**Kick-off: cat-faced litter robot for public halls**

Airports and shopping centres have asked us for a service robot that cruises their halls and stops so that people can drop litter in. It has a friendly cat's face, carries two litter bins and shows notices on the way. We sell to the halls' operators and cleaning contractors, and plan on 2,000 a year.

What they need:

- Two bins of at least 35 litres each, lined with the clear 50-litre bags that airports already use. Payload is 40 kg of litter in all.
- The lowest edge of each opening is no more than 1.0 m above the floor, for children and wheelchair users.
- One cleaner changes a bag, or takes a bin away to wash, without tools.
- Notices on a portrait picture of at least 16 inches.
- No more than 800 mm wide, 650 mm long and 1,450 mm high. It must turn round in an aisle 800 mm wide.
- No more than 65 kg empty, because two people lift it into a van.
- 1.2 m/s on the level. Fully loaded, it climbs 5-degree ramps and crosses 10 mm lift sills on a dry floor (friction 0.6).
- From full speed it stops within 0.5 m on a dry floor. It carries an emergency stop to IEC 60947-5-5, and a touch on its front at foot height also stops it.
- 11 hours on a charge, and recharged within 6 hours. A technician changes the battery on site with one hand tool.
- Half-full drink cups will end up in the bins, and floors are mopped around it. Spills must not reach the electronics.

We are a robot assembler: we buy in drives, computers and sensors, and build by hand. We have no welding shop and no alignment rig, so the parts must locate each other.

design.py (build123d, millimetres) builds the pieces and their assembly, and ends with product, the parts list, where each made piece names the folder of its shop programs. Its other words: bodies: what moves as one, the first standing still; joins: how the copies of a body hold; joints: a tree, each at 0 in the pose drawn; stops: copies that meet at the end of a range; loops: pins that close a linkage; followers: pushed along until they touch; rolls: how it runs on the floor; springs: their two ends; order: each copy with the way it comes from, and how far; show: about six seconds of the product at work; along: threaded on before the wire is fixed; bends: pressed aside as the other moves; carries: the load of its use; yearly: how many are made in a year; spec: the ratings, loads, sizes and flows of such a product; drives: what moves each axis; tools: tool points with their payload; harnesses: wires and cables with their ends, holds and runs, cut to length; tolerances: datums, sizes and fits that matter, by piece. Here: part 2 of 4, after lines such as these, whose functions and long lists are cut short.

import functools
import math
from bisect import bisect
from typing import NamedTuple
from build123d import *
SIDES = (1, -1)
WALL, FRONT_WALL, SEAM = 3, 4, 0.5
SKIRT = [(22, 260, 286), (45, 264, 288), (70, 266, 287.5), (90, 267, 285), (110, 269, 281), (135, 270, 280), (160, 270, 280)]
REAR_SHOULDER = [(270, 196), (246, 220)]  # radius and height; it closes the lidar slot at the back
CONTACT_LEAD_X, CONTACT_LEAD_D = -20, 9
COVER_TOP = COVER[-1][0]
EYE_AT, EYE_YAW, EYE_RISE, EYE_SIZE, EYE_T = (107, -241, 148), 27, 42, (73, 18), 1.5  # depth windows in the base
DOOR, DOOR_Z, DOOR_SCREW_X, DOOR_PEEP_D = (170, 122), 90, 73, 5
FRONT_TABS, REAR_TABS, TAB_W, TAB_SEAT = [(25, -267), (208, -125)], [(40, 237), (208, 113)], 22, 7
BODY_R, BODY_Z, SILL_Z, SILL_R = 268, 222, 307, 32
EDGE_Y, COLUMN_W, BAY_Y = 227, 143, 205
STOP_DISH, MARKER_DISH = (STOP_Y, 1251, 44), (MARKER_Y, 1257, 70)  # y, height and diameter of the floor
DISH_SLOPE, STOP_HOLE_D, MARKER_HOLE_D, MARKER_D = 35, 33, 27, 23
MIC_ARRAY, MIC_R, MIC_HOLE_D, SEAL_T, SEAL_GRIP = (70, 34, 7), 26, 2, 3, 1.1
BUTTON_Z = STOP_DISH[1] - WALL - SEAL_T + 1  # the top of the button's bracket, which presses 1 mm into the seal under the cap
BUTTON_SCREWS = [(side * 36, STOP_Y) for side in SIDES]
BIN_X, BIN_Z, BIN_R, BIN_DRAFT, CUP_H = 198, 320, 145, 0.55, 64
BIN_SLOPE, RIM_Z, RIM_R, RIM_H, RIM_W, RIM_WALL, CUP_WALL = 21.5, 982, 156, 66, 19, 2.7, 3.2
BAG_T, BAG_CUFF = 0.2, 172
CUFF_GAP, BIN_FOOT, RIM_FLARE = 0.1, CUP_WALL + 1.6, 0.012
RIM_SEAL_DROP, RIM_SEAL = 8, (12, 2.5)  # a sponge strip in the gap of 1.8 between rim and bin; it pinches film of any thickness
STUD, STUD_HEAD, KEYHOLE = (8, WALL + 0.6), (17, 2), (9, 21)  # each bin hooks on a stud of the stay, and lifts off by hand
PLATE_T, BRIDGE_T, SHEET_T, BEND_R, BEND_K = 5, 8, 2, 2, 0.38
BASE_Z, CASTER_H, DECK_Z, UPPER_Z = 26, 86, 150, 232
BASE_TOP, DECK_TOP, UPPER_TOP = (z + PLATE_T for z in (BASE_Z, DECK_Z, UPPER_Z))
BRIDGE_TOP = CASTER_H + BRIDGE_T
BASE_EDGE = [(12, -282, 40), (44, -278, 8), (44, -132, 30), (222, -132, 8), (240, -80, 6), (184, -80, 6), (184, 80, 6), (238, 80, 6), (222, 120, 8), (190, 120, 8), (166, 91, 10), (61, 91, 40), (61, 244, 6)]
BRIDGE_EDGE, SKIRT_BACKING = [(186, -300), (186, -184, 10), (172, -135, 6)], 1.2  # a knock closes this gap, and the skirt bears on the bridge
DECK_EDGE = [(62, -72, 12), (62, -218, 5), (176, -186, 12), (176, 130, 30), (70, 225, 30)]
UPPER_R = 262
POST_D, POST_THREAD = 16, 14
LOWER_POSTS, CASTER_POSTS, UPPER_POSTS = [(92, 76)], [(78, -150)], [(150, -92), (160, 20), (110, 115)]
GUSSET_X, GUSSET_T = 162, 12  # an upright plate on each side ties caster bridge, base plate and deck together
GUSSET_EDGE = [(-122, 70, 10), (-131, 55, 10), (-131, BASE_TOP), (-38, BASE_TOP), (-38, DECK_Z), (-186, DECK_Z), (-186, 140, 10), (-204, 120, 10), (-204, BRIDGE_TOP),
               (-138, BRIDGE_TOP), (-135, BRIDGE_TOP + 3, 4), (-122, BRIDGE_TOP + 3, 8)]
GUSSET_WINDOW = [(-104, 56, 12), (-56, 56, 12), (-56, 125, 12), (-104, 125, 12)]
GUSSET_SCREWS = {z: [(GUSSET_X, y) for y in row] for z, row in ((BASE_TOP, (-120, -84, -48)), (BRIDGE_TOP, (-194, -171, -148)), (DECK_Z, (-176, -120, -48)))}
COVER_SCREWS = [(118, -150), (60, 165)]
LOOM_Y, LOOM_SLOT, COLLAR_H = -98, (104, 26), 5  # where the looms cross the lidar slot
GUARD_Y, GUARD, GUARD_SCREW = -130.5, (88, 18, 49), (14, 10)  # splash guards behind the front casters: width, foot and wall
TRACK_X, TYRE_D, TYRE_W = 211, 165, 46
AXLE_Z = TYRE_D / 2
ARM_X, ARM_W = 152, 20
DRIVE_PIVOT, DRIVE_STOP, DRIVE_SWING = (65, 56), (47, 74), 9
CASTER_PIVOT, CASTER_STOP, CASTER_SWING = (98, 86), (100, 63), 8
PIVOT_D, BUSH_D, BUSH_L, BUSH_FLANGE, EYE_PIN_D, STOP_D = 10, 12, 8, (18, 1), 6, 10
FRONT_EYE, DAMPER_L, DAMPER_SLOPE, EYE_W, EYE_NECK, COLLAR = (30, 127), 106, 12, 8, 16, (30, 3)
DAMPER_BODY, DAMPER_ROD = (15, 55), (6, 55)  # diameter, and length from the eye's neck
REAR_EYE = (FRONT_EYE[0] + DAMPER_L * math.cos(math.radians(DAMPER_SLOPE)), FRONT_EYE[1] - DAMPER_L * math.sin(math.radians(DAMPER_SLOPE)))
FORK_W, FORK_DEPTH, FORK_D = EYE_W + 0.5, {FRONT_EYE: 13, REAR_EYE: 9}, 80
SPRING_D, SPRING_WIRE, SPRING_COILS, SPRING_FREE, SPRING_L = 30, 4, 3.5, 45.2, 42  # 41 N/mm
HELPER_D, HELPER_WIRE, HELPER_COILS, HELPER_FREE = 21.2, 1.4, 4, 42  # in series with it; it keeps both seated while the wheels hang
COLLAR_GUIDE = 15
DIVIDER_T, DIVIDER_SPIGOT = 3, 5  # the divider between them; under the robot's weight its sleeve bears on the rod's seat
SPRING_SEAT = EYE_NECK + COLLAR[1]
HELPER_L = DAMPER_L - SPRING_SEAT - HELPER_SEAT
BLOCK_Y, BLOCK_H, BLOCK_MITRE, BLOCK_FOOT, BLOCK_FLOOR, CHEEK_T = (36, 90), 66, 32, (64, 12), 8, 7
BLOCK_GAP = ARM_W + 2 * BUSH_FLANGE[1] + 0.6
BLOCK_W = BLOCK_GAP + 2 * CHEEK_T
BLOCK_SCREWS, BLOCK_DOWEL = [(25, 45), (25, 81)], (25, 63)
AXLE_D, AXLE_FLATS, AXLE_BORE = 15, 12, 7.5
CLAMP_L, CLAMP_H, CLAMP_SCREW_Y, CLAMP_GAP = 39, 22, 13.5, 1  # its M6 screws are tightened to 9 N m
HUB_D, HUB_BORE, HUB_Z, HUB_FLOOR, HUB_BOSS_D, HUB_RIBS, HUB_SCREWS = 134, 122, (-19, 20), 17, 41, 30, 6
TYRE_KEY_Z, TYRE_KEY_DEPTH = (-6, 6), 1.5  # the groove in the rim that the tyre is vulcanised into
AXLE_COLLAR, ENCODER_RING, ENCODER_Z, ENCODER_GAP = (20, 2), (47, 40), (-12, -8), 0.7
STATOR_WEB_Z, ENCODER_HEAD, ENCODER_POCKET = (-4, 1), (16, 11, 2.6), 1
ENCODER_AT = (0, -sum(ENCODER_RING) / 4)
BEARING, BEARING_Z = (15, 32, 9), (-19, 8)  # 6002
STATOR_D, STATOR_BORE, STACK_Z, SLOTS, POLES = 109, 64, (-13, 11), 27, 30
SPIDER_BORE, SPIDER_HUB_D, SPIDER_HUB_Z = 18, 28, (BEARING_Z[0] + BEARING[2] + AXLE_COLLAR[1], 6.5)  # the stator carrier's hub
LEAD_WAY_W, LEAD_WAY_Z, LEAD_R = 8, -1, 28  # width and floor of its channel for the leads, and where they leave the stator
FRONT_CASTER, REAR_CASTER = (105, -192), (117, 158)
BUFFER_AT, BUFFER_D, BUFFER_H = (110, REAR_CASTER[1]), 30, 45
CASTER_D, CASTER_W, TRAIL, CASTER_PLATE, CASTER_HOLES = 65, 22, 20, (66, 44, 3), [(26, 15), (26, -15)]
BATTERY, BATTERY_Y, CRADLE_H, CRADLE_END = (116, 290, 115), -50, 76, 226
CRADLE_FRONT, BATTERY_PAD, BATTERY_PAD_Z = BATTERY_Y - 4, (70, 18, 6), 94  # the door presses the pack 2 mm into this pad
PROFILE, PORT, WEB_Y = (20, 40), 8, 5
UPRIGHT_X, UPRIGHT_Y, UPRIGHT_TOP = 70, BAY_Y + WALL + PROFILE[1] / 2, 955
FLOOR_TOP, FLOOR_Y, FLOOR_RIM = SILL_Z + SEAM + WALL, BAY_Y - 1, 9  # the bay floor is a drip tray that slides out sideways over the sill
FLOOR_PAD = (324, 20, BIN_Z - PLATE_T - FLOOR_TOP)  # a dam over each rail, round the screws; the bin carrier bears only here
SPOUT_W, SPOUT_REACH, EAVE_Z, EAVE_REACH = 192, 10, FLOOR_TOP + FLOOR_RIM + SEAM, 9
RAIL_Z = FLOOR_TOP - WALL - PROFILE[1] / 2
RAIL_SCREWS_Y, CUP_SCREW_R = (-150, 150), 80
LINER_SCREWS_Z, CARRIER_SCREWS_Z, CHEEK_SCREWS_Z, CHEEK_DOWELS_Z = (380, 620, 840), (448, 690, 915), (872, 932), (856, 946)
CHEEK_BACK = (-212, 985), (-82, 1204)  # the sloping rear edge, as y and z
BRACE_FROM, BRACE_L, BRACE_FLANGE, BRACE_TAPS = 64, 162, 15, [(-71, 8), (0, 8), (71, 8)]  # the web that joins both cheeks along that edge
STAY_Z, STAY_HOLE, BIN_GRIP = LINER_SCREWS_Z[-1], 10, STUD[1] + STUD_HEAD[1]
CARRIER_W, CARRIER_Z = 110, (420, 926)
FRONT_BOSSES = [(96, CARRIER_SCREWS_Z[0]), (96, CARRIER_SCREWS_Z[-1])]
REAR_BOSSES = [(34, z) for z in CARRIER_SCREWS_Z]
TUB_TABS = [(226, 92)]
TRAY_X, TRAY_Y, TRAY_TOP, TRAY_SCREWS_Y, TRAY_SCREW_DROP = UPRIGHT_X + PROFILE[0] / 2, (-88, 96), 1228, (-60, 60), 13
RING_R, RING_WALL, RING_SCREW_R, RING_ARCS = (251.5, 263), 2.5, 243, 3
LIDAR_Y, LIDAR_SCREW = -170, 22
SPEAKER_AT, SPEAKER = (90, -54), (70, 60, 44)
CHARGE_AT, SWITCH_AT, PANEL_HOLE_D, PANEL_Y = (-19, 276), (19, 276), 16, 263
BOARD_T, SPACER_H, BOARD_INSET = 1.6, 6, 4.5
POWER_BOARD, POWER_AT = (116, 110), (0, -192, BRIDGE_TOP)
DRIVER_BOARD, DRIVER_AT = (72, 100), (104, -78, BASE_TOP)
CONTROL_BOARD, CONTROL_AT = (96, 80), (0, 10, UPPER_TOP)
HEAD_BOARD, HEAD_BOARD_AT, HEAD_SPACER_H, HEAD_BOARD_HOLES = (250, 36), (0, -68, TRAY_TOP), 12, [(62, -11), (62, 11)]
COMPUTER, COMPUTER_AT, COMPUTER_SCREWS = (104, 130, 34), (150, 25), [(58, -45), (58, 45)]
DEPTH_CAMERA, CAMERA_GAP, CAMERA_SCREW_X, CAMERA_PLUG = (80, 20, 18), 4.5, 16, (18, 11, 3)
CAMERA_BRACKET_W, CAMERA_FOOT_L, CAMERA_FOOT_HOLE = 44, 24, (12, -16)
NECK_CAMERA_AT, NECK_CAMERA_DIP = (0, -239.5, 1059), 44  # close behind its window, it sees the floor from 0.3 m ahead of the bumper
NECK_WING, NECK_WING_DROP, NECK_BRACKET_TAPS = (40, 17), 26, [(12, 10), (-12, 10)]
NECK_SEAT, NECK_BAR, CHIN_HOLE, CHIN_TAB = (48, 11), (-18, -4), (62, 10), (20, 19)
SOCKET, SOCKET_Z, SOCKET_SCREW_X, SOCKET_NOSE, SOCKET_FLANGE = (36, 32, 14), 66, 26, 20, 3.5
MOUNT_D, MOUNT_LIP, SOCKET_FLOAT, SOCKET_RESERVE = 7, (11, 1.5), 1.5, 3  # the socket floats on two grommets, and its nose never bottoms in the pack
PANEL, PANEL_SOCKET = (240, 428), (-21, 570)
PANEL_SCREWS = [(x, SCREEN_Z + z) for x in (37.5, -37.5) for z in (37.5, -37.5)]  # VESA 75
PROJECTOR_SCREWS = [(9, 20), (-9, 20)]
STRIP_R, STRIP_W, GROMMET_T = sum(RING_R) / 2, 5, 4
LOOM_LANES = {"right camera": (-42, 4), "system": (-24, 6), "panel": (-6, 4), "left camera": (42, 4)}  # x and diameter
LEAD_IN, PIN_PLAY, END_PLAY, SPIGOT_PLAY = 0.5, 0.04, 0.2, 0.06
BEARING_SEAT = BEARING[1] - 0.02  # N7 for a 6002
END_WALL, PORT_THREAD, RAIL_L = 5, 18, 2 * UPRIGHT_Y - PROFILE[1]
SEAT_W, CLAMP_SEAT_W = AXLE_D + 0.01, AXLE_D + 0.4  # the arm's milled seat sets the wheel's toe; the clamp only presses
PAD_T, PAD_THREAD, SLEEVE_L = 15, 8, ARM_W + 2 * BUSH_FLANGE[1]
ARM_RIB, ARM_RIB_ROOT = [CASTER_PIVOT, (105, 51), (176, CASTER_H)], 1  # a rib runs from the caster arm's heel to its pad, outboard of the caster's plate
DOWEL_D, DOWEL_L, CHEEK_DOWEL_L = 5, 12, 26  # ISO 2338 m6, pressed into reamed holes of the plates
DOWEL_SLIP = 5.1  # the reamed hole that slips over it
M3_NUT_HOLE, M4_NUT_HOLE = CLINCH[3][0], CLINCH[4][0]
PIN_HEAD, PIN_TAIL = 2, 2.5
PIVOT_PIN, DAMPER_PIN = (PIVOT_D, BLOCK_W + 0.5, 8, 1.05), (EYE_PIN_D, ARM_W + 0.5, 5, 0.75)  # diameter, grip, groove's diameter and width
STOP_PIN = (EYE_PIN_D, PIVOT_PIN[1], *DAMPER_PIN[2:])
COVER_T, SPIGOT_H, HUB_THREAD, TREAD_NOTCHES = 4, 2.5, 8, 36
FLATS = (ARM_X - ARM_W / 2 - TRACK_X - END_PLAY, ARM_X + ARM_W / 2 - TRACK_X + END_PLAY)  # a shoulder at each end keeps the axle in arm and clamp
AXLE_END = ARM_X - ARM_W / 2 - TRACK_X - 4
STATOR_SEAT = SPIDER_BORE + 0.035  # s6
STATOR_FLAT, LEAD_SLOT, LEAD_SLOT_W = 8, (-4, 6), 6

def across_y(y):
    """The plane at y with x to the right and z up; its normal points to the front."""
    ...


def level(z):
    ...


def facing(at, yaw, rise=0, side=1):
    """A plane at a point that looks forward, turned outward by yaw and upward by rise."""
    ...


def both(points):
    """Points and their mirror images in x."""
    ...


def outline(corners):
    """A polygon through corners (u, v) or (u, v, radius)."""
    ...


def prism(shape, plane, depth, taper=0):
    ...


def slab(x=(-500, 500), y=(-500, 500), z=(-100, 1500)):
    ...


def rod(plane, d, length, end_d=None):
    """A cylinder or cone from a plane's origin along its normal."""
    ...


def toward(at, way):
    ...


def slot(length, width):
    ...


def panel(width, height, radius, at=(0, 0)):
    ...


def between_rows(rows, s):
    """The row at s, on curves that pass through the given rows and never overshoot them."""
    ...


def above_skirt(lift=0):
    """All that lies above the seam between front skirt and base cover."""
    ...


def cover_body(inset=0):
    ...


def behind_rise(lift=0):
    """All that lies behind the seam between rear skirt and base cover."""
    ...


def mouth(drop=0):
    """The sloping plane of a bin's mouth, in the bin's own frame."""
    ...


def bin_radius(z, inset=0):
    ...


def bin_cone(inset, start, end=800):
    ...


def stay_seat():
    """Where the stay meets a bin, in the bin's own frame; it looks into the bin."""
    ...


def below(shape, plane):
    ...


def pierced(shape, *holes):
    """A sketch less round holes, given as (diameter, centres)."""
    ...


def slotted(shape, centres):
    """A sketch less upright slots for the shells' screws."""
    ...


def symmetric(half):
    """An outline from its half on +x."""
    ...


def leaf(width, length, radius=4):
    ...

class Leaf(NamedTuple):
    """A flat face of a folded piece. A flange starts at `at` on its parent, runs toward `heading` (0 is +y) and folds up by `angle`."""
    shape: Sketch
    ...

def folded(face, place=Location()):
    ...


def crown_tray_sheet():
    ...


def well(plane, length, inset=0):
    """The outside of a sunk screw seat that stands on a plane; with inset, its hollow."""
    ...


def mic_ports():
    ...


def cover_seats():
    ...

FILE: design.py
def eye_opening(side):
    """A bevelled recess for the window, and the aperture in its floor."""
    seat, (long, high) = facing(EYE_AT, EYE_YAW, EYE_RISE, side).offset(-EYE_T), EYE_SIZE
    with BuildPart() as opening:
        loft([seat * slot(long + SEAM, high + SEAM), seat.offset(2) * slot(long + 5.5, high + 5.5)], ruled=True)
        extrude((seat * slot(long - 4, high - 4)).moved(Pos(0, 0, 1)), 6, dir=DOWN)
    return opening.part


def cover_passages(grow=0):
    with BuildSketch() as passages:
        with Locations(both(UPPER_POSTS)):
            Circle(POST_D / 2 + 1 + grow)
        with Locations((0, LOOM_Y)):
            SlotOverall(LOOM_SLOT[0] + 2 * grow, LOOM_SLOT[1] + 2 * grow)
    return passages.sketch


def make_base_cover():
    with BuildPart() as cover:
        add(cover_body())
        add(cover_body(WALL), mode=Mode.SUBTRACT)
        add(above_skirt(SEAM), mode=Mode.INTERSECT)
        add(behind_rise(1) - rod(level(0), 2 * (REAR_SHOULDER[0][0] - WALL - 1.5), 300), mode=Mode.SUBTRACT)
        add([eye_opening(side) for side in SIDES], mode=Mode.SUBTRACT)
        add([well(seat, COVER_TOP - DECK_TOP - 1) for seat in cover_seats()])
        add([well(seat, 40, 2.5) for seat in cover_seats()], mode=Mode.SUBTRACT)
        with BuildSketch(level(DECK_Z)):
            with Locations(both(COVER_SCREWS)):
                Circle(2.5)
        extrude(amount=50, mode=Mode.SUBTRACT)
        extrude(level(COVER_TOP - 1) * cover_passages(2.5), COLLAR_H + 1, taper=2)  # collars keep spills out
        extrude(level(COVER_TOP - WALL) * cover_passages(), 20, taper=-1, mode=Mode.SUBTRACT)
    return cover.part


def depth_window_sheet():
    return Leaf(slot(*EYE_SIZE))


def make_depth_window():
    return plate(depth_window_sheet(), EYE_T)


def ring_screws():
    return [(RING_SCREW_R * math.cos(math.radians(a)), RING_SCREW_R * math.sin(math.radians(a))) for a in range(0, 360, 60)]


def ring_body(inset=0):
    inner, outer, low = RING_R[0] + inset, RING_R[1] - inset, BODY_Z - UPPER_Z + inset
    return turned([(inner, 0), (inner + 0.4, low, 5 - inset), (outer - 0.4, low, 5 - inset), (outer, 0)])


def make_light_ring():  # one of its like arcs
    with BuildPart() as ring:
        add(ring_body())
        add(ring_body(RING_WALL), mode=Mode.SUBTRACT)
        with BuildSketch():
            with PolarLocations(RING_SCREW_R + 2, 6):
                RectangleRounded(17, 14, 1.4)
            with Locations(ring_screws()):
                Circle(2.5, mode=Mode.SUBTRACT)
        extrude(amount=-WALL)
        for side in SIDES:
            split(bisect_by=toward((0, 0, 0), Vector(-side, 0, 0).rotate(Axis.Z, side * 180 / RING_ARCS)).offset(SEAM / 2))
    return ring.part


def floor_body(inset=0):
    with BuildPart() as body:
        with BuildSketch(level(FLOOR_RIM)):
            Circle(BODY_R - inset)
            Rectangle(3 * BODY_R, 2 * (FLOOR_Y - inset), mode=Mode.INTERSECT)
            fillet(vertices().filter_by(lambda v: abs(v.Y) > 1), 12 - inset)
        extrude(amount=FLOOR_RIM + WALL - inset, dir=DOWN, taper=2)
        fillet(body.edges().group_by(Axis.Z)[0], 4 - inset)
    return body.part


def spout_gap():
    return prism(Face.make_rect(3 * BODY_R, SPOUT_W), Plane.XY, 2 * FLOOR_RIM, taper=-5)


def make_bay_floor():
    """One piece with a rim; a spout under each bin drains it clear of the shell."""
    with BuildPart() as floor:
        add(floor_body())
        add(floor_body(WALL), mode=Mode.SUBTRACT)
        add(spout_gap(), mode=Mode.SUBTRACT)
        with BuildSketch():
            Circle(BODY_R + SPOUT_REACH)
            Rectangle(3 * BODY_R, SPOUT_W, mode=Mode.INTERSECT)
            fillet(vertices().filter_by(lambda v: abs(v.Y) > 1), 4)
        extrude(amount=-WALL)
        screws = both([(UPRIGHT_X, y) for y in RAIL_SCREWS_Y])
        for side in SIDES:
            dam = Plane((side * UPRIGHT_X, 0, 0), (0, 1, 0), UP)
            add(prism(slot(*FLOOR_PAD[:2]), dam, FLOOR_PAD[2], taper=1) - prism(slot(FLOOR_PAD[0] - 4, FLOOR_PAD[1] - 4), dam, FLOOR_PAD[2], taper=-1))
        add([rod(toward((x, y, 0), UP), 11, FLOOR_PAD[2], 10.8) for x, y in screws])
        add([rod(toward((x, y, -WALL), UP), 6.5, 10, 6.9) for x, y in screws], mode=Mode.SUBTRACT)
    return floor.part


def cup_screws():
    return [(CUP_SCREW_R * math.cos(math.radians(a)), CUP_SCREW_R * math.sin(math.radians(a))) for a in range(45, 360, 90)]


def make_bin_cup():
    with BuildPart() as cup:
        add(bin_cone(0, 0, CUP_H))
        fillet(cup.edges().sort_by(Axis.Z)[0], 5)
        add(bin_cone(CUP_WALL, CUP_WALL), mode=Mode.SUBTRACT)
        fillet(cup.edges().filter_by(GeomType.CIRCLE).filter_by_position(Axis.Z, CUP_WALL - 0.1, CUP_WALL + 0.1), 5 - CUP_WALL)
        with Locations(cup_screws()):
            Hole(2.5)
    return cup.part


def keyhole():
    """The slot is as long as the cup is deep, and the stud's head passes at its lower end."""
    with BuildSketch() as opening:
        SlotCenterPoint((0, -CUP_H / 2), (0, 2), KEYHOLE[0])
        with Locations((0, -CUP_H)):
            Circle(KEYHOLE[1] / 2)
        fillet(opening.vertices().filter_by(lambda v: -CUP_H + 1 < v.Y < -CUP_H / 2), 3)
    return prism(opening.sketch, Plane(stay_seat().offset(2 * WALL).origin, (0, -1, 0), (-1, 0, 0)), 45, taper=-1)


def make_bin():
    r, foot, step, top = bin_radius, BIN_FOOT, CUP_H + SEAM, 800
    with BuildPart() as tub:
        with BuildSketch(Plane.XZ):
            add(outline([(0, CUP_WALL + 6), (CUP_SCREW_R + 12, CUP_WALL + 6, 4), (CUP_SCREW_R + 22, CUP_WALL, 6), (r(0, foot), CUP_WALL, 8), (r(step, foot), step), (r(step, 0), step), (r(top, 0), top),
                         (r(top, WALL), top), (r(step, WALL), step + 5, 2), (r(step, foot + WALL), step + 1, 2), (r(0, foot + WALL), CUP_WALL + WALL, 5),
                         (CUP_SCREW_R + 23, CUP_WALL + WALL, 3), (CUP_SCREW_R + 13, CUP_WALL + WALL + 6, 7), (0, CUP_WALL + WALL + 6)]))
        revolve(axis=Axis.Z)
        split(bisect_by=mouth(WALL + BAG_T), keep=Keep.BOTTOM)
        add(keyhole(), mode=Mode.SUBTRACT)
    return tub.part


def rim_skirt(radius, top, depth, flare=RIM_FLARE):
    """A body that hangs plumb from the sloping mouth, with draft; it is centred on the bin's slanted cut."""
    uphill = bin_radius(RIM_Z - BIN_Z) * math.tan(math.radians(BIN_DRAFT)) * math.tan(math.radians(BIN_SLOPE))
    stretch = 1 / math.cos(math.radians(BIN_SLOPE))
    with BuildPart() as wall:
        for drop, r in ((top, radius), (top + depth, radius + flare * depth)):
            with BuildSketch(mouth(drop)):
                with Locations((0, uphill * stretch)):
                    Ellipse(r * stretch, r, rotation=90)
        loft(ruled=True)
    return wall.part


def make_bag_rim():
    with BuildPart() as rim:
        add(rim_skirt(RIM_R - 0.4, 0, RIM_H))
        fillet(rim.faces().filter_by(GeomType.PLANE).sort_by(Axis.Z)[-1].edges(), 2.5)
        add(rim_skirt(RIM_R - 0.4 - RIM_WALL, WALL, RIM_H) - rim_skirt(RIM_R - RIM_W + RIM_WALL, 0, 10, -0.03), mode=Mode.SUBTRACT)
        add(rim_skirt(RIM_R - RIM_W, -1, 15, -0.03), mode=Mode.SUBTRACT)
    return rim.part


def make_rim_seal():  # drawn at its free thickness
    (wide, thick), radius = RIM_SEAL, RIM_R - 0.4 - RIM_WALL + RIM_FLARE * (RIM_SEAL_DROP - WALL)
    return rim_skirt(radius, RIM_SEAL_DROP, wide) - rim_skirt(radius - thick, RIM_SEAL_DROP - 1, wide + 2)


def make_bin_stud():
    return tube(STUD[0], 4.2, 0, STUD[1]) + tube(STUD_HEAD[0], 4.2, STUD[1], BIN_GRIP)


def make_bag():
    """The sack hangs in the bin; its cuff is turned down outside, under the rim."""
    with BuildPart() as bag:
        add(below(bin_cone(-CUFF_GAP - BAG_T, CUP_H), mouth(WALL)).split(mouth(BAG_CUFF), Keep.TOP))
        add(below(bin_cone(-CUFF_GAP, CUP_H), mouth(WALL + BAG_T)), mode=Mode.SUBTRACT)
        add(below(bin_cone(8, 20), mouth(WALL)))
        add(bin_cone(8 + BAG_T, 20 + BAG_T), mode=Mode.SUBTRACT)
    return bag.part


# ---------------------------------------------------------------- plates: each gives its laser-cut blank and its tapped holes
def shifted(at, points):
    return [(at[0] + x, at[1] + y) for x, y in points]


def board_holes(size):
    return both([(size[0] / 2 - BOARD_INSET, way * (size[1] / 2 - BOARD_INSET)) for way in SIDES])


CRADLE_SCREWS = both([(44, -30), (44, 200)])
FOOT_SCREWS = both([(UPRIGHT_X, way * UPRIGHT_Y + port) for way in SIDES for port in (PORT, -PORT)])
LIDAR_SCREWS = both([(LIDAR_SCREW, LIDAR_Y + way * LIDAR_SCREW) for way in SIDES])
BLOCK_DOWELS, LIDAR_DOWELS = both(shifted((ARM_X, 0), both([BLOCK_DOWEL]))), both([(LIDAR_SCREW, LIDAR_Y)])
GUARDS = both([(DRIVER_AT[0], GUARD_Y)])
GUARD_SCREWS = [point for at in GUARDS for point in shifted(at, both([GUARD_SCREW]))]
SPEAKER_SCREWS = both(shifted(SPEAKER_AT, both([(26, 0)])))


def base_plate_sheet():
    blank = pierced(symmetric(BASE_EDGE), (6.6, both(LOWER_POSTS + GUSSET_SCREWS[BASE_TOP] + shifted((ARM_X, 0), both(BLOCK_SCREWS)))), (14, both([(ARM_X, way * CLAMP_SCREW_Y) for way in SIDES])))
    return Leaf(blank, ((4, both(FRONT_TABS + REAR_TABS) + CRADLE_SCREWS + GUARD_SCREWS), (3, both(shifted(DRIVER_AT, board_holes(DRIVER_BOARD))))), dowels=BLOCK_DOWELS)


def caster_bridge_sheet():
    half, reach = (size - WALL - SKIRT_BACKING for size in between_rows(SKIRT, BRIDGE_TOP))
    with BuildSketch() as nose:
        Ellipse(reach, half, rotation=90)
        add(symmetric(BRIDGE_EDGE), mode=Mode.INTERSECT)
        with Locations((CONTACT_LEAD_X, -reach)):
            SlotOverall(56, 20, rotation=90, mode=Mode.SUBTRACT)
    blank = pierced(nose.sketch, (6.6, both(CASTER_POSTS + GUSSET_SCREWS[BRIDGE_TOP])))
    return Leaf(blank, ((5, both(shifted(FRONT_CASTER, both(CASTER_HOLES)))), (3, shifted(POWER_AT, board_holes(POWER_BOARD)))))


def deck_plate_sheet():
    feet = [tuple((base_camera_bracket_at(side) * Pos(x, y)).position)[:2] for side in SIDES for x, y in both([CAMERA_FOOT_HOLE])]
    blank = pierced(symmetric(DECK_EDGE), (6.6, both(LOWER_POSTS + CASTER_POSTS + UPPER_POSTS + GUSSET_SCREWS[DECK_Z] + [BUFFER_AT])))
    return Leaf(blank, ((4, both(COVER_SCREWS) + feet),))


def upper_deck_sheet():
    with BuildSketch() as blank:
        Circle(UPPER_R)
        for x, y in both(TUB_TABS):
            with Locations([(x + math.copysign(10, x), way * (y + TAB_SEAT + 40)) for way in SIDES]):
                RectangleRounded(44, 80, 3, mode=Mode.SUBTRACT)
        with Locations((0, LOOM_Y)):
            SlotOverall(*LOOM_SLOT, mode=Mode.SUBTRACT)
        with Locations((0, UPPER_R)):
            SlotOverall(28, 14, rotation=90, mode=Mode.SUBTRACT)
    holes = (6.6, both(UPPER_POSTS) + FOOT_SCREWS), (5, LIDAR_SCREWS + SPEAKER_SCREWS), (24, [(0, LIDAR_Y)]), (14, both([SPEAKER_AT]))
    computers = both(shifted(COMPUTER_AT, both(COMPUTER_SCREWS)))
    return Leaf(pierced(blank.sketch, *holes), ((4, ring_screws() + computers + tub_screws(1) + tub_screws(-1)), (3, shifted(CONTROL_AT, board_holes(CONTROL_BOARD)))), dowels=LIDAR_DOWELS)


def tub_screws(way):
    return [(x, way * y) for x, y in both(TUB_TABS)]


@functools.cache
def cheek_taps():
    """Where the sheets between the cheeks take their screws, as y and z."""
    flange = lambda place, sheet, holes: [tuple((place * sheet.flanges[0].place() * Pos(*hole)).position)[1:] for hole in holes]
    return {"Neck bracket-1": flange(neck_bracket_at(), neck_bracket_sheet(), NECK_BRACKET_TAPS), "Head brace-1": flange(head_brace_at(), head_brace_sheet(), BRACE_TAPS),
            "Crown tray-1": [(y, TRAY_TOP - TRAY_SCREW_DROP) for y in TRAY_SCREWS_Y]}


def head_cheek_sheet():
    """Drawn in y and z."""
    (knee, nape), foot = CHEEK_BACK, CHEEK_DOWELS_Z[0] - 10
    blank = outline([(-244, foot, 5), (knee[0], foot, 5), (*knee, 200), (*nape, 70), (76, nape[1], 5), (76, 1225, 5), (-112, 1225, 50), (-240, 1046, 30)])
    holes = (5.5, [(-UPRIGHT_Y, z) for z in CHEEK_SCREWS_Z]), (4.4, [at for some in cheek_taps().values() for at in some])
    return Leaf(pierced(blank, *holes), dowels=[(-UPRIGHT_Y, z) for z in CHEEK_DOWELS_Z])


def plate(sheet, thickness=PLATE_T):
    with BuildPart() as part:
        extrude(pierced(sheet.shape, *sheet.taps), thickness, dir=(0, 0, 1))
        for at in sheet.dowels:
            with Locations(at):
                Hole(DOWEL_D / 2)
    return part.part


def make_base_plate():
    return plate(base_plate_sheet())


def make_caster_bridge():
    return plate(caster_bridge_sheet(), BRIDGE_T)


def gusset_taps():
    return [toward((0, y, z), DOWN if z == DECK_Z else UP) for z, row in GUSSET_SCREWS.items() for _, y in row]


def make_nose_gusset():
    with BuildPart() as gusset:
        extrude(Plane.YZ * (outline(GUSSET_EDGE) - outline(GUSSET_WINDOW)), GUSSET_T / 2, both=True)
        for tap in gusset_taps():
            add([rod(tap, 6, POST_THREAD), rod(tap, 5, POST_THREAD + 4)], mode=Mode.SUBTRACT)
    return gusset.part


def make_deck_plate():
    return plate(deck_plate_sheet())


def make_upper_deck():
    return plate(upper_deck_sheet())


def make_head_cheek():
    return plate(head_cheek_sheet())


def cross_member_sheet():
    return Leaf(slotted(pierced(panel(2 * UPRIGHT_X + 20, 40, 4), (4.5, both([(UPRIGHT_X, 0)]))), both([(REAR_BOSSES[0][0], 0)])))


def bin_carrier_sheet():
    reach = BIN_X + CUP_SCREW_R + 10
    blank = symmetric([(96, -168, 14), (reach, -72, 20), (reach, 72, 20), (96, 168, 14)])
    return Leaf(pierced(blank, (5.5, both([(UPRIGHT_X, y) for y in RAIL_SCREWS_Y])), (90, both([(BIN_X, 0)]))), ((4, both(shifted((BIN_X, 0), cup_screws()))),))


def bin_stay_sheet():
    bend, wide = SHEET_T + BEND_R, UPRIGHT_X + 12
    half, end = BIN_X - bin_radius(STAY_Z + STAY_HOLE - BIN_Z) - bend, BAY_Y - bend
    web = symmetric([(wide, -end), (wide, 16 - end, 6), (half, 50 - end, 20), (half, end - 50, 20), (wide, end - 16, 6), (wide, end)])
    foot, lug = pierced(leaf(2 * wide, 2 * STAY_HOLE), (5, both([(UPRIGHT_X, STAY_HOLE)]))), pierced(leaf(60, 2 * STAY_HOLE), (M4_NUT_HOLE, [(0, STAY_HOLE)]))
    return Leaf(web, (), (*(Leaf(lug, at=(side * half, 0), heading=-90 * side, width=60, angle=BIN_DRAFT - 90) for side in SIDES),
                          *(Leaf(foot, at=(0, way * end), heading=90 - 90 * way, width=2 * wide, angle=-90) for way in SIDES)))


def battery_cradle_sheet():
    half, start = BATTERY[0] / 2 + SEAM - BEND_R, CRADLE_FRONT + BEND_R
    length, high, ear_z = CRADLE_END - start - 4, CRADLE_H - SHEET_T - BEND_R, DOOR_Z - BASE_TOP - SHEET_T - BEND_R
    ear_hole = DOOR_SCREW_X - half - SHEET_T - 2 * BEND_R
    ear = lambda side: Leaf(pierced(leaf(24, ear_hole + 8), (M4_NUT_HOLE, [(0, ear_hole)])), at=(-side * length / 2, ear_z), heading=90 * side, width=24, angle=-90)
    walls = [Leaf(leaf(length, high), (), (ear(side),), (side * half, CRADLE_END - length / 2), -90 * side, length, 90) for side in SIDES]
    socket_z = SOCKET_Z - BASE_TOP - SHEET_T - BEND_R
    end = Leaf(pierced(leaf(80, high) - panel(SOCKET[0] + 2 * SOCKET_FLOAT, SOCKET[2] + 2 * SOCKET_FLOAT, 2, (0, socket_z)), (M3_NUT_HOLE, both([(SOCKET_SCREW_X, socket_z)]))), at=(0, start), heading=180, width=80, angle=90)
    return Leaf(pierced(symmetric([(half, start, 2), (half, CRADLE_END)]), (4.5, CRADLE_SCREWS)), (), (end, *walls))


def display_carrier_sheet():
    """Drawn in x and z; its upper side faces the front."""
    low, high = CARRIER_Z
    blank = symmetric([(CARRIER_W, low, 24), (CARRIER_W, high, 8)]) - panel(44, 36, 5, PANEL_SOCKET)
    holes = both([(UPRIGHT_X, z) for z in CARRIER_SCREWS_Z[::2]]) + PANEL_SCREWS
    shelf = Leaf(pierced(leaf(36, 36), (3.4, PROJECTOR_SCREWS)), at=(0, low), heading=180, width=36, angle=-90)
    return Leaf(slotted(pierced(blank, (4.5, holes)), both(FRONT_BOSSES)), (), (shelf,))


def base_camera_bracket_sheet():
    reach = camera_drop()
    web = pierced(leaf(CAMERA_BRACKET_W, reach + 10) - panel(*CAMERA_PLUG, (0, reach)), (3.4, both([(CAMERA_SCREW_X, reach)])))
    foot = pierced(Rot(0, 0, 180) * leaf(CAMERA_BRACKET_W, CAMERA_FOOT_L), (4.5, both([CAMERA_FOOT_HOLE])))
    return Leaf(foot, (), (Leaf(web, width=CAMERA_BRACKET_W, angle=EYE_RISE - 90),))


def base_camera_at(side):
    """The middle of a base camera's back."""
    return facing(EYE_AT, EYE_YAW, EYE_RISE, side).offset(-CAMERA_GAP - DEPTH_CAMERA[2])


def camera_drop():
    """How far down the bracket's sloping web the camera sits."""
    rise = math.radians(EYE_RISE)
    return (DECK_Z - (SHEET_T + BEND_R) * (1 - math.sin(rise)) - base_camera_at(1).origin.Z) / math.cos(rise)


def base_camera_bracket_at(side):
    web = base_camera_bracket_sheet().flanges[0]
    return base_camera_at(side).location * Rot(0, 0, 180) * (web.place() * Pos(0, camera_drop(), SHEET_T)).inverse()

@functools.cache
def neck_bracket_sheet():
    """The cables pass between its two legs; two upright tabs hold the front shell's chin."""
    half, (wide, long), (seat_w, high), (bar_low, bar_high) = TRAY_X - SHEET_T - BEND_R, NECK_WING, NECK_SEAT, NECK_BAR
    low = -NECK_WING_DROP - wide / 2
    web = symmetric([(half - 16, bar_low, 5), (half - 16, low, 3), (half, low), (half, bar_high), (seat_w / 2, bar_high, 5), (seat_w / 2, high, 4)])
    wings = [Leaf(pierced(leaf(wide, long), (M4_NUT_HOLE, NECK_BRACKET_TAPS)), at=(side * half, -NECK_WING_DROP), heading=-90 * side, width=wide, angle=-90) for side in SIDES]
    chins = [Leaf(slotted(leaf(*CHIN_TAB), [(0, CHIN_HOLE[1])]), at=(side * CHIN_HOLE[0], bar_high), width=CHIN_TAB[0], angle=-NECK_CAMERA_DIP) for side in SIDES]
    return Leaf(pierced(web, (3.4, both([(CAMERA_SCREW_X, 0)]))) - panel(*CAMERA_PLUG), (), (*wings, *chins))


def neck_bracket_at():
    return facing(NECK_CAMERA_AT, 0, -NECK_CAMERA_DIP).offset(-SHEET_T).location


def chin_seats():
    """Where the front shell's top bosses stand on the neck bracket."""
    return [Plane(neck_bracket_at() * tab.place() * Pos(0, CHIN_HOLE[1], SHEET_T)) for tab in neck_bracket_sheet().flanges[2:]]


def head_brace_at():
    foot, top = (Vector(0, *at) for at in CHEEK_BACK)
    up = (top - foot).normalized()
    return Plane(foot + up * (BRACE_FROM + BRACE_L / 2), (1, 0, 0), Vector(1, 0, 0).cross(up)).location


@functools.cache
def head_brace_sheet():
    """Two holes let the driver through to the front shell's top screws."""
    half, web = TRAY_X - SHEET_T - BEND_R, Plane(head_brace_at())
    access = [tuple(web.to_local_coords(web.intersect(Axis(seat.origin, seat.z_dir))))[:2] for seat in chin_seats()]
    return Leaf(pierced(symmetric([(half, -BRACE_L / 2), (half, BRACE_L / 2)]), (16, access)), (), tuple(
        Leaf(pierced(leaf(BRACE_L, BRACE_FLANGE), (M4_NUT_HOLE, BRACE_TAPS)), at=(side * half, 0), heading=-90 * side, width=BRACE_L, angle=90) for side in SIDES))


def splash_guard_sheet():
    wide, foot, high = GUARD
    spacers = [(x, DRIVER_AT[1] + y - GUARD_Y) for x, y in board_holes(DRIVER_BOARD) if y < 0]
    return Leaf(pierced(leaf(wide, foot), (4.5, both([GUARD_SCREW])), (7, spacers)), (), (Leaf(leaf(wide, high), heading=180, width=wide, angle=90),))


def button_bracket_sheet():
    """A hat on the crown tray: the stop button's panel, close under the cap."""
    wide, bend = STOP_DISH[2], SHEET_T + BEND_R
    high, hole = BUTTON_Z - TRAY_TOP - 2 * bend, BUTTON_SCREWS[0][0] - wide / 2 - bend - BEND_R
    foot = Leaf(pierced(leaf(wide, hole + 7), (4.5, [(0, hole)])), at=(0, high), width=wide, angle=90)
    top = pierced(symmetric([(wide / 2, -wide / 2), (wide / 2, wide / 2)]), (PANEL_HOLE_D + 0.3, [(0, 0)]))
    return Leaf(top, (), tuple(Leaf(leaf(wide, high, 0), (), (foot,), (side * wide / 2, 0), -90 * side, wide, -90) for side in SIDES))


def make_button_bracket():
    return folded(button_bracket_sheet())


def make_head_brace():
    return folded(head_brace_sheet())


def make_splash_guard():
    return folded(splash_guard_sheet())


def make_cross_member():
    return folded(cross_member_sheet())


def make_bin_carrier():
    return plate(bin_carrier_sheet())


def make_bin_stay():
    return folded(bin_stay_sheet())


def make_battery_cradle():
    return folded(battery_cradle_sheet())


def make_display_carrier():
    return folded(display_carrier_sheet())


def make_base_camera_bracket():
    return folded(base_camera_bracket_sheet())


def make_neck_bracket():
    return folded(neck_bracket_sheet())


def make_crown_tray():
    return folded(crown_tray_sheet())


def loom_grommet_sheet():
    """One of the two halves that close round the looms."""
    return Leaf(pierced(symmetric([(LOOM_SLOT[0] / 2 + 6, 0), (LOOM_SLOT[0] / 2 + 6, LOOM_SLOT[1] / 2 + 9, 12)]), *[(d, [(x, 0)]) for x, d in LOOM_LANES.values()]))


def make_loom_grommet():
    return plate(loom_grommet_sheet(), GROMMET_T)


def microphone_gasket_sheet():
    """It ducts each microphone to its own hole in the cap, and closes round the marker camera."""
    return Leaf(pierced(Face(Wire.make_circle(MIC_ARRAY[0] / 2)), (MARKER_D - 2 * SEAL_GRIP, [(0, 0)]), (2 * MIC_HOLE_D, mic_ports())))


def button_seal_sheet():
    return Leaf(pierced(Face(Wire.make_circle(STOP_DISH[2] / 2)), (STOP_HOLE_D, [(0, 0)])))


def make_microphone_gasket():
    return plate(microphone_gasket_sheet(), SEAL_T)


def make_button_seal():
    return plate(button_seal_sheet(), SEAL_T)


# ---------------------------------------------------------------- extrusions and posts
def profile():
    """The 20 x 40 section: two screw ports on webs that also bear the cheek nuts, and thick end walls to tap."""
    with BuildSketch() as voids:
        RectangleRounded(PROFILE[0] - 4, PROFILE[1] - 2 * END_WALL, 1)
        with Locations((0, WEB_Y), (0, -WEB_Y)):
            Rectangle(PROFILE[0], 2, mode=Mode.SUBTRACT)
        with Locations((0, PORT), (0, -PORT)):
            Circle(4.5, mode=Mode.SUBTRACT)
    return pierced(panel(*PROFILE, 1.5) - voids.sketch, (5, [(0, PORT), (0, -PORT)]))


def upright_holes():
    """Cross holes as (point, direction, diameter, depth, last tool); the bay lies toward +y."""
    half_x, half_y = PROFILE[0] / 2, PROFILE[1] / 2
    holes = [((0, half_y, RAIL_Z + port), (0, -1, 0), 6.6, PROFILE[1], "drill") for port in (PORT, -PORT)]
    holes += [((0, half_y, z), (0, -1, 0), 4, END_WALL, "tap") for z in LINER_SCREWS_Z]
    holes += [((0, -half_y, z), (0, 1, 0), 4, END_WALL, "tap") for z in CARRIER_SCREWS_Z]
    holes += [((half_x, 0, z), (-1, 0, 0), 5.5, PROFILE[0], "drill") for z in CHEEK_SCREWS_Z]
    holes += [((half_x, 0, z), (-1, 0, 0), DOWEL_SLIP, PROFILE[0], "ream") for z in CHEEK_DOWELS_Z]
    return [((x, y, z - UPPER_TOP), *rest) for (x, y, z), *rest in holes]


def rail_holes():
    return [((0, PROFILE[1] / 2, RAIL_L / 2 + y), (0, -1, 0), 5, END_WALL, "tap") for y in RAIL_SCREWS_Y]


def extrusion(length, holes, tapped_ends):
    with BuildPart() as bar:
        extrude(profile(), length, dir=(0, 0, 1))
        add([rod(toward(at, way), d, depth) for at, way, d, depth, _ in holes], mode=Mode.SUBTRACT)
        add([rod(toward((0, port, z), (0, 0, -1 if z else 1)), 6, PORT_THREAD) for z in tapped_ends for port in (PORT, -PORT)], mode=Mode.SUBTRACT)
    return bar.part


def make_upright():
    return extrusion(UPRIGHT_TOP - UPPER_TOP, upright_holes(), [0])


def make_rail():
    return extrusion(RAIL_L, rail_holes(), [0, RAIL_L])


def post(length):
    with BuildPart() as part:
        Cylinder(POST_D / 2, length, align=(Align.CENTER, Align.CENTER, Align.MIN))
        chamfer(part.edges().filter_by(GeomType.CIRCLE), 0.5)
        for end in (Plane.XY, toward((0, 0, length), (0, 0, -1))):
            add([rod(end, 6, POST_THREAD), rod(end, 5, POST_THREAD + 4)], mode=Mode.SUBTRACT)
    return part.part


def make_lower_post():
    return post(DECK_Z - BASE_TOP)


def make_caster_post():
    return post(DECK_Z - BRIDGE_TOP)


def make_upper_post():
    return post(UPPER_Z - DECK_TOP)


# ---------------------------------------------------------------- suspension; x = 0 is the middle of the arms
def cross_bore(at, d, length=100):
    return rod(toward((-length / 2, *at), (1, 0, 0)), d, length)


def pin_bore(at, d, width):
    """A cross bore with a lead-in at each mouth."""
    return cross_bore(at, d).fuse(*[rod(toward((side * width / 2, *at), (-side, 0, 0)), d + 2 * LEAD_IN, LEAD_IN, d) for side in SIDES])


def block_section():
    (foot, thick), inner, outer = BLOCK_FOOT, BLOCK_GAP / 2, BLOCK_W / 2
    return symmetric([(foot / 2, 0, 0.5), (foot / 2, thick, 1), (outer, thick, 1), (outer, BLOCK_H, 1), (inner, BLOCK_H, 1), (inner, BLOCK_FLOOR, 1)])


def make_support_block():
    with BuildPart() as block:
        add(prism(block_section(), Plane((0, BLOCK_Y[0], BASE_TOP), (-1, 0, 0), (0, 1, 0)), 120))
        split(bisect_by=toward((0, BLOCK_Y[1], BASE_TOP), Vector(0, 1, 0).rotate(Axis.X, -BLOCK_MITRE)), keep=Keep.BOTTOM)
        add([pin_bore(at, PIVOT_D, BLOCK_W) for at in (DRIVE_PIVOT, CASTER_PIVOT)], mode=Mode.SUBTRACT)
        add([pin_bore(at, EYE_PIN_D, BLOCK_W) for at in (DRIVE_STOP, CASTER_STOP)], mode=Mode.SUBTRACT)
        with Locations([(x, y, BASE_TOP + BLOCK_FOOT[1]) for x, y in both(BLOCK_SCREWS)]):
            Hole(3)
        with Locations([(x, y, BASE_TOP + BLOCK_FOOT[1]) for x, y in both([BLOCK_DOWEL])]):
            Hole(DOWEL_SLIP / 2)
    return block.part


def stop_window(pivot, stop, swing):
    """The hole in an arm whose two sides meet the stop's sleeve at the ends of the swing."""
    return round(STOP_D + 4 * math.dist(pivot, stop) * math.sin(math.radians(swing / 2)), 1)


def arm_bores(pivot, eye, stop, swing):
    return [pin_bore(pivot, BUSH_D, ARM_W), pin_bore(eye, EYE_PIN_D, ARM_W), cross_bore(stop, stop_window(pivot, stop, swing))]


def fork(eye):
    return cross_bore((eye[0], eye[1] - FORK_DEPTH[eye] + FORK_D / 2), FORK_D, FORK_W)


def drive_arm_outline():
    (y, z), seat, half = FRONT_EYE, AXLE_Z + CLAMP_GAP / 2, CLAMP_L / 2
    return outline([(-half, seat, 1), (half + 4, seat, 3), (29, 58, 10), (62, 39, 14), (84, 54, 14), (62, 92, 14), (38, 101, 4), (y + 9, z + 9, 8), (y - 9, z + 9, 8), (20, 103, 2), (-half, 103, 4)])


def make_drive_arm():
    with BuildPart() as arm:
        add(prism(drive_arm_outline(), Plane.YZ.offset(-ARM_W / 2), ARM_W))
        add(arm_bores(DRIVE_PIVOT, FRONT_EYE, DRIVE_STOP, DRIVE_SWING), mode=Mode.SUBTRACT)
        add(fork(FRONT_EYE), mode=Mode.SUBTRACT)
        add(slab(y=(-SEAT_W / 2, SEAT_W / 2), z=(AXLE_Z, AXLE_Z + AXLE_FLATS / 2)), mode=Mode.SUBTRACT)
        add([rod(toward((0, way * CLAMP_SCREW_Y, AXLE_Z), (0, 0, 1)), 6, 30) for way in SIDES], mode=Mode.SUBTRACT)
    return arm.part


def clamp_section():
    top, floor = -CLAMP_GAP / 2, -AXLE_FLATS / 2
    return symmetric([(CLAMP_L / 2, top - CLAMP_H, 2), (CLAMP_L / 2, top, 1), (CLAMP_SEAT_W / 2, top, 0.5), (CLAMP_SEAT_W / 2, floor, 1)])


def make_axle_clamp():
    with BuildPart() as clamp:
        add(prism(clamp_section(), Plane.YZ.offset(-ARM_W / 2), ARM_W))
        with Locations([(0, way * CLAMP_SCREW_Y) for way in SIDES]):
            Hole(3.3)
    return clamp.part


def caster_arm_casting(side=1):
    (y, z), nose, tail = REAR_EYE, REAR_CASTER[1] - CASTER_PLATE[1] / 2, REAR_CASTER[1] + CASTER_PLATE[1] / 2
    pad = outline([(nose, CASTER_H), (tail, CASTER_H), (tail, CASTER_H + PAD_T), (nose, CASTER_H + PAD_T, 4)])
    web = outline([(87, 50, 12), (113, 50, 12), (121, CASTER_H, 10), (tail, CASTER_H), (tail, CASTER_H + PAD_T), (y + 14, CASTER_H + PAD_T, 3), (y + 7, z + 9, 6), (y - 9, z + 9, 6), (y - 10, 90, 10), (87, 97.5, 10)])
    with BuildPart() as casting:
        add(prism(web, Plane.YZ.offset(-ARM_W / 2), ARM_W))
        add(prism(pad, Plane.YZ, side * (REAR_CASTER[0] - CASTER_PLATE[0] / 2 - ARM_X)))
        add(prism(outline(ARM_RIB), Plane.YZ, side * ARM_W / 2))
        fillet(casting.edges().filter_by(Plane.YZ).filter_by_position(Axis.X, -0.01, 0.01).filter_by(lambda edge: edge.is_interior), ARM_RIB_ROOT)
    return casting.part


def pad_screws(side=1):
    return shifted((side * (REAR_CASTER[0] - ARM_X), REAR_CASTER[1]), both(CASTER_HOLES))


def make_caster_arm(side=1):
    with BuildPart() as arm:
        add(caster_arm_casting())
        add(arm_bores(CASTER_PIVOT, REAR_EYE, CASTER_STOP, CASTER_SWING), mode=Mode.SUBTRACT)
        add(fork(REAR_EYE), mode=Mode.SUBTRACT)
        for x, y in pad_screws():
            add([rod(toward((x, y, CASTER_H), (0, 0, 1)), d, depth) for d, depth in ((5, PAD_THREAD), (4.2, PAD_THREAD + 2))], mode=Mode.SUBTRACT)
        if side < 0:
            mirror(about=Plane.YZ, mode=Mode.REPLACE)
    return arm.part


def turned(points):
    """A solid of revolution from (radius, height) corners."""
    with BuildPart() as part:
        with BuildSketch(Plane.XZ):
            add(outline(points))
        revolve(axis=Axis.Z)
    return part.part


def pin(d, grip, groove_d, groove_w):
    r, end = d / 2 - PIN_PLAY / 2, grip + groove_w + PIN_TAIL
    return turned([(0, -PIN_HEAD), (d / 2 + 2, -PIN_HEAD), (d / 2 + 2, 0), (r, 0), (r, grip), (groove_d / 2, grip), (groove_d / 2, grip + groove_w), (r, grip + groove_w), (r, end - 0.6), (r - 0.6, end), (0, end)])


def make_pivot_pin():  # groove for DIN 6799 8
    return pin(*PIVOT_PIN)


def make_damper_pin():  # groove for DIN 6799 5
    return pin(*DAMPER_PIN)


def make_stop_pin():  # groove for DIN 6799 5
    return pin(*STOP_PIN)


def tube(outer, bore, start, end):
    return turned([(bore / 2, start), (outer / 2, start), (outer / 2, end), (bore / 2, end)])


def make_stop_sleeve():
    return tube(STOP_D, EYE_PIN_D, -SLEEVE_L / 2, SLEEVE_L / 2)


def make_spring():
    return tube(SPRING_D, SPRING_D - 2 * SPRING_WIRE, 0, SPRING_L)


def make_helper_spring():
    return tube(HELPER_D, HELPER_D - 2 * HELPER_WIRE, 0, HELPER_L)


def make_spring_divider():
    """It slides on the damper's body: a spigot in the spring, a flange, and a sleeve in the helper spring, all with draft."""
    bore, spigot, sleeve, tip = DAMPER_BODY[0] / 2 + 0.1, SPRING_D / 2 - SPRING_WIRE - 0.5, HELPER_D / 2 - HELPER_WIRE - 0.15, DIVIDER_T + HELPER_L
    return turned([(bore + 0.3, -DIVIDER_SPIGOT), (spigot - 0.5, -DIVIDER_SPIGOT), (spigot, 0, 0.4), (SPRING_D / 2, 0), (SPRING_D / 2 - 0.1, DIVIDER_T, 1),
                   (sleeve, DIVIDER_T), (sleeve - 0.2, tip), (bore, tip)])


def make_bush():
    return tube(BUSH_D, PIVOT_D, -BUSH_L, 0) + tube(BUSH_FLANGE[0], PIVOT_D, 0, BUSH_FLANGE[1])


def damper_eye():
    with BuildPart() as eye:
        with BuildSketch(Plane.YZ):
            add(symmetric([(5.5, -5.5, 5), (5.5, EYE_NECK)]))
            Circle(EYE_PIN_D / 2, mode=Mode.SUBTRACT)
        extrude(amount=EYE_W / 2, both=True)
    return eye.part


def make_damper_body():
    return damper_eye() + rod(level(EYE_NECK), *DAMPER_BODY) - rod(level(EYE_NECK + 2), DAMPER_ROD[0] + 0.1, DAMPER_BODY[1])


def make_damper_rod():
    return damper_eye() + rod(level(EYE_NECK), HELPER_D, COLLAR[1]) + rod(level(EYE_NECK), *DAMPER_ROD)


def make_spring_collar():
    """It follows the spring over the damper's eye, and is screwed along the body to set the preload."""
    return rod(level(EYE_NECK), *COLLAR) + rod(level(SPRING_SEAT), SPRING_D - 2 * SPRING_WIRE - 1, COLLAR_GUIDE) - rod(level(EYE_NECK), *DAMPER_BODY)


def make_pitch_buffer():
    return tapped(turned([(0, 0), (BUFFER_D / 2, 0), (BUFFER_D / 2, -BUFFER_H, 3), (0, -BUFFER_H)]), TAPS["Pitch buffer"])


# ---------------------------------------------------------------- hub motor; z runs outward from the middle of the tyre
def hub_screws():
    r = (HUB_D + HUB_BORE) / 4
    return [(r * math.cos(2 * math.pi * k / HUB_SCREWS), r * math.sin(2 * math.pi * k / HUB_SCREWS)) for k in range(HUB_SCREWS)]


def hub_blank(stock=0):
    """With stock: the die casting, drafted on the faces that are then turned."""
    (low, high), seat, boss_r, lean = HUB_Z, BEARING_SEAT / 2, HUB_BOSS_D / 2, 1.4 * stock
    with BuildPart() as hub:
        add(turned([(0, high + 3), (boss_r - 0.3, high + 3), (boss_r, high, 1.5), (HUB_D / 2 + stock, high), (HUB_D / 2 + stock + lean, low - stock), (HUB_BORE / 2 - stock, low - stock),
                    (HUB_BORE / 2 - stock - lean, HUB_FLOOR), (boss_r + 0.5, HUB_FLOOR, 1.5), (boss_r, BEARING_Z[1]), (seat - stock, BEARING_Z[1]), (seat - stock - lean, HUB_FLOOR - stock),
                    (13, HUB_FLOOR - stock), (12.7, high, 1), (0, high)]))
        with BuildSketch(level(high)):
            with PolarLocations(46, HUB_RIBS):
                SlotOverall(32, 3)
        extrude(amount=2.5, taper=5)
        fillet(hub.edges().filter_by_position(Axis.Z, high - 0.01, high + 0.01).filter_by(lambda edge: edge.length < 32), 0.8)
    return hub.part


def tyre_key():
    return tube(HUB_D + 2, HUB_D - 2 * TYRE_KEY_DEPTH, *TYRE_KEY_Z)


def make_hub():
    low = HUB_Z[0]
    with BuildPart() as hub:
        add(hub_blank())
        add([rod(level(z), d + 2 * LEAD_IN, LEAD_IN, d) for d, z in ((BEARING_SEAT, BEARING_Z[1]), (HUB_BORE, low))], mode=Mode.SUBTRACT)
        add(tyre_key(), mode=Mode.SUBTRACT)
        for x, y in hub_screws():
            add([rod(toward((x, y, low), (0, 0, 1)), d, depth) for d, depth in ((3, HUB_THREAD), (2.5, HUB_THREAD + 2))], mode=Mode.SUBTRACT)
    return hub.part


def hub_cover_blank(stock=0):
    face, seat, top, lean = HUB_Z[0], BEARING_SEAT / 2, BEARING_Z[0] + BEARING[2], 1.4 * stock
    spigot, back, pilot = HUB_BORE / 2 - SPIGOT_PLAY / 2, face - COVER_T, ENCODER_RING[1] / 2 - PIN_PLAY / 2
    return turned([(13, back), (HUB_D / 2 - 0.2, back), (HUB_D / 2 - 0.4, face + stock), (spigot + stock + lean / 3, face + stock), (spigot + stock, face + SPIGOT_H - LEAD_IN), (spigot + stock - LEAD_IN, face + SPIGOT_H),
                   (spigot - 3, face + SPIGOT_H), (spigot - 3.3, face - 1, 1), (HUB_BOSS_D / 2 + 2.5, face - 1, 1.5), (HUB_BOSS_D / 2 + 2, ENCODER_Z[0] + stock),
                   (pilot + stock + lean / 3, ENCODER_Z[0] + stock), (pilot + stock, top), (seat - stock, top), (seat - stock - lean, face + stock), (13.3, face + stock)])


def make_hub_cover():
    with BuildPart() as cover:
        add(hub_cover_blank())
        add(rod(toward((0, 0, BEARING_Z[0] + BEARING[2]), (0, 0, -1)), BEARING_SEAT + 2 * LEAD_IN, LEAD_IN, BEARING_SEAT), mode=Mode.SUBTRACT)
        with Locations(hub_screws()):
            Hole(1.7)
    return cover.part


def axle_profile():
    r, seat, end = AXLE_D / 2, STATOR_SEAT / 2, BEARING_Z[1] + BEARING[2] + 1
    inner, outer = BEARING_Z[0] + BEARING[2], BEARING_Z[1] - END_PLAY
    collar, shoulder = AXLE_COLLAR[0] / 2, inner + AXLE_COLLAR[1]  # the stator carrier is pressed home on this shoulder
    return [(r - LEAD_IN, AXLE_END), (r, AXLE_END + LEAD_IN), (r, inner), (collar - LEAD_IN, inner), (collar, inner + LEAD_IN), (collar, shoulder),
            (seat, shoulder), (seat, outer - LEAD_IN), (seat - LEAD_IN, outer), (r, outer), (r, end - LEAD_IN), (r - LEAD_IN, end)]


def make_axle():
    flank = axle_profile()
    with BuildPart() as axle:
        add(turned([(AXLE_BORE / 2, AXLE_END), *flank, (0, flank[-1][1]), (0, LEAD_SLOT[1]), (AXLE_BORE / 2, LEAD_SLOT[1])]))
        add([slab(y=sorted((way * AXLE_FLATS / 2, way * 20)), z=FLATS) for way in SIDES], mode=Mode.SUBTRACT)
        add(slab(y=(-20, -STATOR_FLAT)), mode=Mode.SUBTRACT)
        add(prism(slot(LEAD_SLOT[1] - LEAD_SLOT[0], LEAD_SLOT_W), Plane((0, 0, sum(LEAD_SLOT) / 2), (0, 0, 1), (0, 1, 0)), 12), mode=Mode.SUBTRACT)
    return axle.part


def make_axle_grommet():
    """It closes the axle's bore round the motor lead and keeps the lead off the edge."""
    return tube(AXLE_BORE + 0.8, 4.2, AXLE_END, AXLE_END + 6) + tube(11, 4.2, AXLE_END - 2, AXLE_END)


def make_tyre():
    r, half = TYRE_D / 2, TYRE_W / 2
    with BuildPart() as tyre:
        add(turned([(HUB_D / 2, -half), (r - 2.5, -half, 7), (r, -7), (r, 7), (r - 2.5, half, 7), (HUB_D / 2, half)]))
        add(tyre_key())
        for way in SIDES:
            with BuildSketch(level(way * 9)):
                with PolarLocations(r, TREAD_NOTCHES, 5):
                    Circle(3.5)
            extrude(amount=way * half, mode=Mode.SUBTRACT)
    return tyre.part


def spider_bore():
    """Round, with a flat that takes the motor's torque."""
    with BuildSketch() as bore:
        Circle(SPIDER_BORE / 2)
        with Locations((0, -STATOR_FLAT)):
            Rectangle(SPIDER_BORE, 2, align=(Align.CENTER, Align.MAX), mode=Mode.SUBTRACT)
    return bore.sketch


def stator_carrier_blank(stock=0):
    """Hub, web, and a rim with a shoulder for the stator. With stock: the die casting, with a cored pilot hole."""
    (low, high), (web_low, web_high), (hub_low, hub_high) = STACK_Z, STATOR_WEB_Z, SPIDER_HUB_Z
    hub, seat, inner = SPIDER_HUB_D / 2, STATOR_BORE / 2 - SPIGOT_PLAY / 2 + stock, STATOR_BORE / 2 - WALL
    with BuildPart() as carrier:
        add(turned([(6.8, hub_low), (hub - 0.2, hub_low), (hub, web_low, 0.8), (inner, web_low, 0.8), (inner + 0.6, low - 4), (inner + 6, low - 4), (inner + 5.8, low + stock),
                    (seat + 1.4 * stock, low + stock), (seat, high - LEAD_IN), (seat - LEAD_IN, high), (inner + 0.2, high), (inner - 0.3, web_high, 1.5),
                    (hub, web_high, 1.5), (hub - 0.3, hub_high), (7.4, hub_high)]))
        add(prism(symmetric([(LEAD_WAY_W / 2, LEAD_WAY_Z, 1), (LEAD_WAY_W / 2 + 1, LEAD_WAY_Z + 20)]), across_y(40), 40), mode=Mode.SUBTRACT)
        add(encoder_case(END_PLAY), mode=Mode.SUBTRACT)
        add(prism(Pos(*ENCODER_AT) * slot(11, 7), level(web_low), 8, taper=-4), mode=Mode.SUBTRACT)
    return carrier.part


def make_stator_carrier():
    with BuildPart() as carrier:
        add(stator_carrier_blank())
        extrude(spider_bore(), 20, both=True, mode=Mode.SUBTRACT)
    return carrier.part


def make_stator():
    """The wound ring, with the potted block that its three leads leave."""
    low, high = STACK_Z
    with BuildPart() as stator:
        with BuildSketch(level(low)):
            Circle(STATOR_D / 2)
            Circle(STATOR_BORE / 2, mode=Mode.SUBTRACT)
            with PolarLocations(STATOR_D / 2 - 8, SLOTS, 90 + 180 / SLOTS):
                Rectangle(20, 1.6, mode=Mode.SUBTRACT)
        extrude(amount=high - low)
        with BuildSketch(level(low - 3)):
            with PolarLocations(44, SLOTS, 90):
                Rectangle(14, 6.4)
        extrude(amount=high - low + 6)
        add(slab((-4, 4), (LEAD_R - 2, 38), (high, high + 3)))
    return stator.part


def make_rotor():
    with BuildPart() as rotor:
        add(tube(HUB_BORE - 0.06, HUB_BORE - 6, HUB_Z[0] + SPIGOT_H + SEAM, HUB_FLOOR))
        chamfer(rotor.edges().group_by(Axis.Z)[-1], LEAD_IN)
        with BuildSketch(level(STACK_Z[0])):
            with PolarLocations(STATOR_D / 2 + 2.1, POLES):
                Rectangle(3.2, 10)
        extrude(amount=STACK_Z[1] - STACK_Z[0])
    return rotor.part


def make_inner_ring():
    return tube(20.4, BEARING[0], 0, BEARING[2])


def make_outer_ring():
    return turned([(10.4, 0), (BEARING[1] / 2, 0, 0.5), (BEARING[1] / 2, BEARING[2], 0.5), (10.4, BEARING[2])])


def make_encoder_ring():
    return tube(*ENCODER_RING, *ENCODER_Z)


def encoder_case(play=0):
    wide, long, thick = ENCODER_HEAD
    return prism(panel(wide + play, long + play, 1.5, ENCODER_AT), level(STATOR_WEB_Z[0] + ENCODER_POCKET - thick), thick)


def make_encoder_head():
    return encoder_case() + prism(panel(6, 6, 0.5, ENCODER_AT), level(ENCODER_Z[1] + ENCODER_GAP), 2)


# ---------------------------------------------------------------- boards, bare
def board(size, holes):
    return plate(Leaf(pierced(panel(*size, 3), (3.2, holes))), BOARD_T)


def make_power_board():
    return board(POWER_BOARD, board_holes(POWER_BOARD))


def make_motor_driver_board():
    return board(DRIVER_BOARD, board_holes(DRIVER_BOARD))


def make_motion_controller_board():
    return board(CONTROL_BOARD, board_holes(CONTROL_BOARD))


def make_head_board():
    return board(HEAD_BOARD, both(HEAD_BOARD_HOLES))


def tapped(body, holes):
    """A bought unit less its tapped holes, given as (diameter, mouth, direction, depth)."""
    return body.cut(*[rod(toward(at, way), d, depth) for d, at, way, depth in holes])


def box(size, radius=2, z=0):
    return prism(panel(size[0], size[1], radius), level(z), size[2])


def hexagon(across_flats):
    return Face(Wire.make_polygon([Vector(across_flats / math.sqrt(3), 0).rotate(Axis.Z, 60 * k) for k in range(6)]))


UP, DOWN = (0, 0, 1), (0, 0, -1)
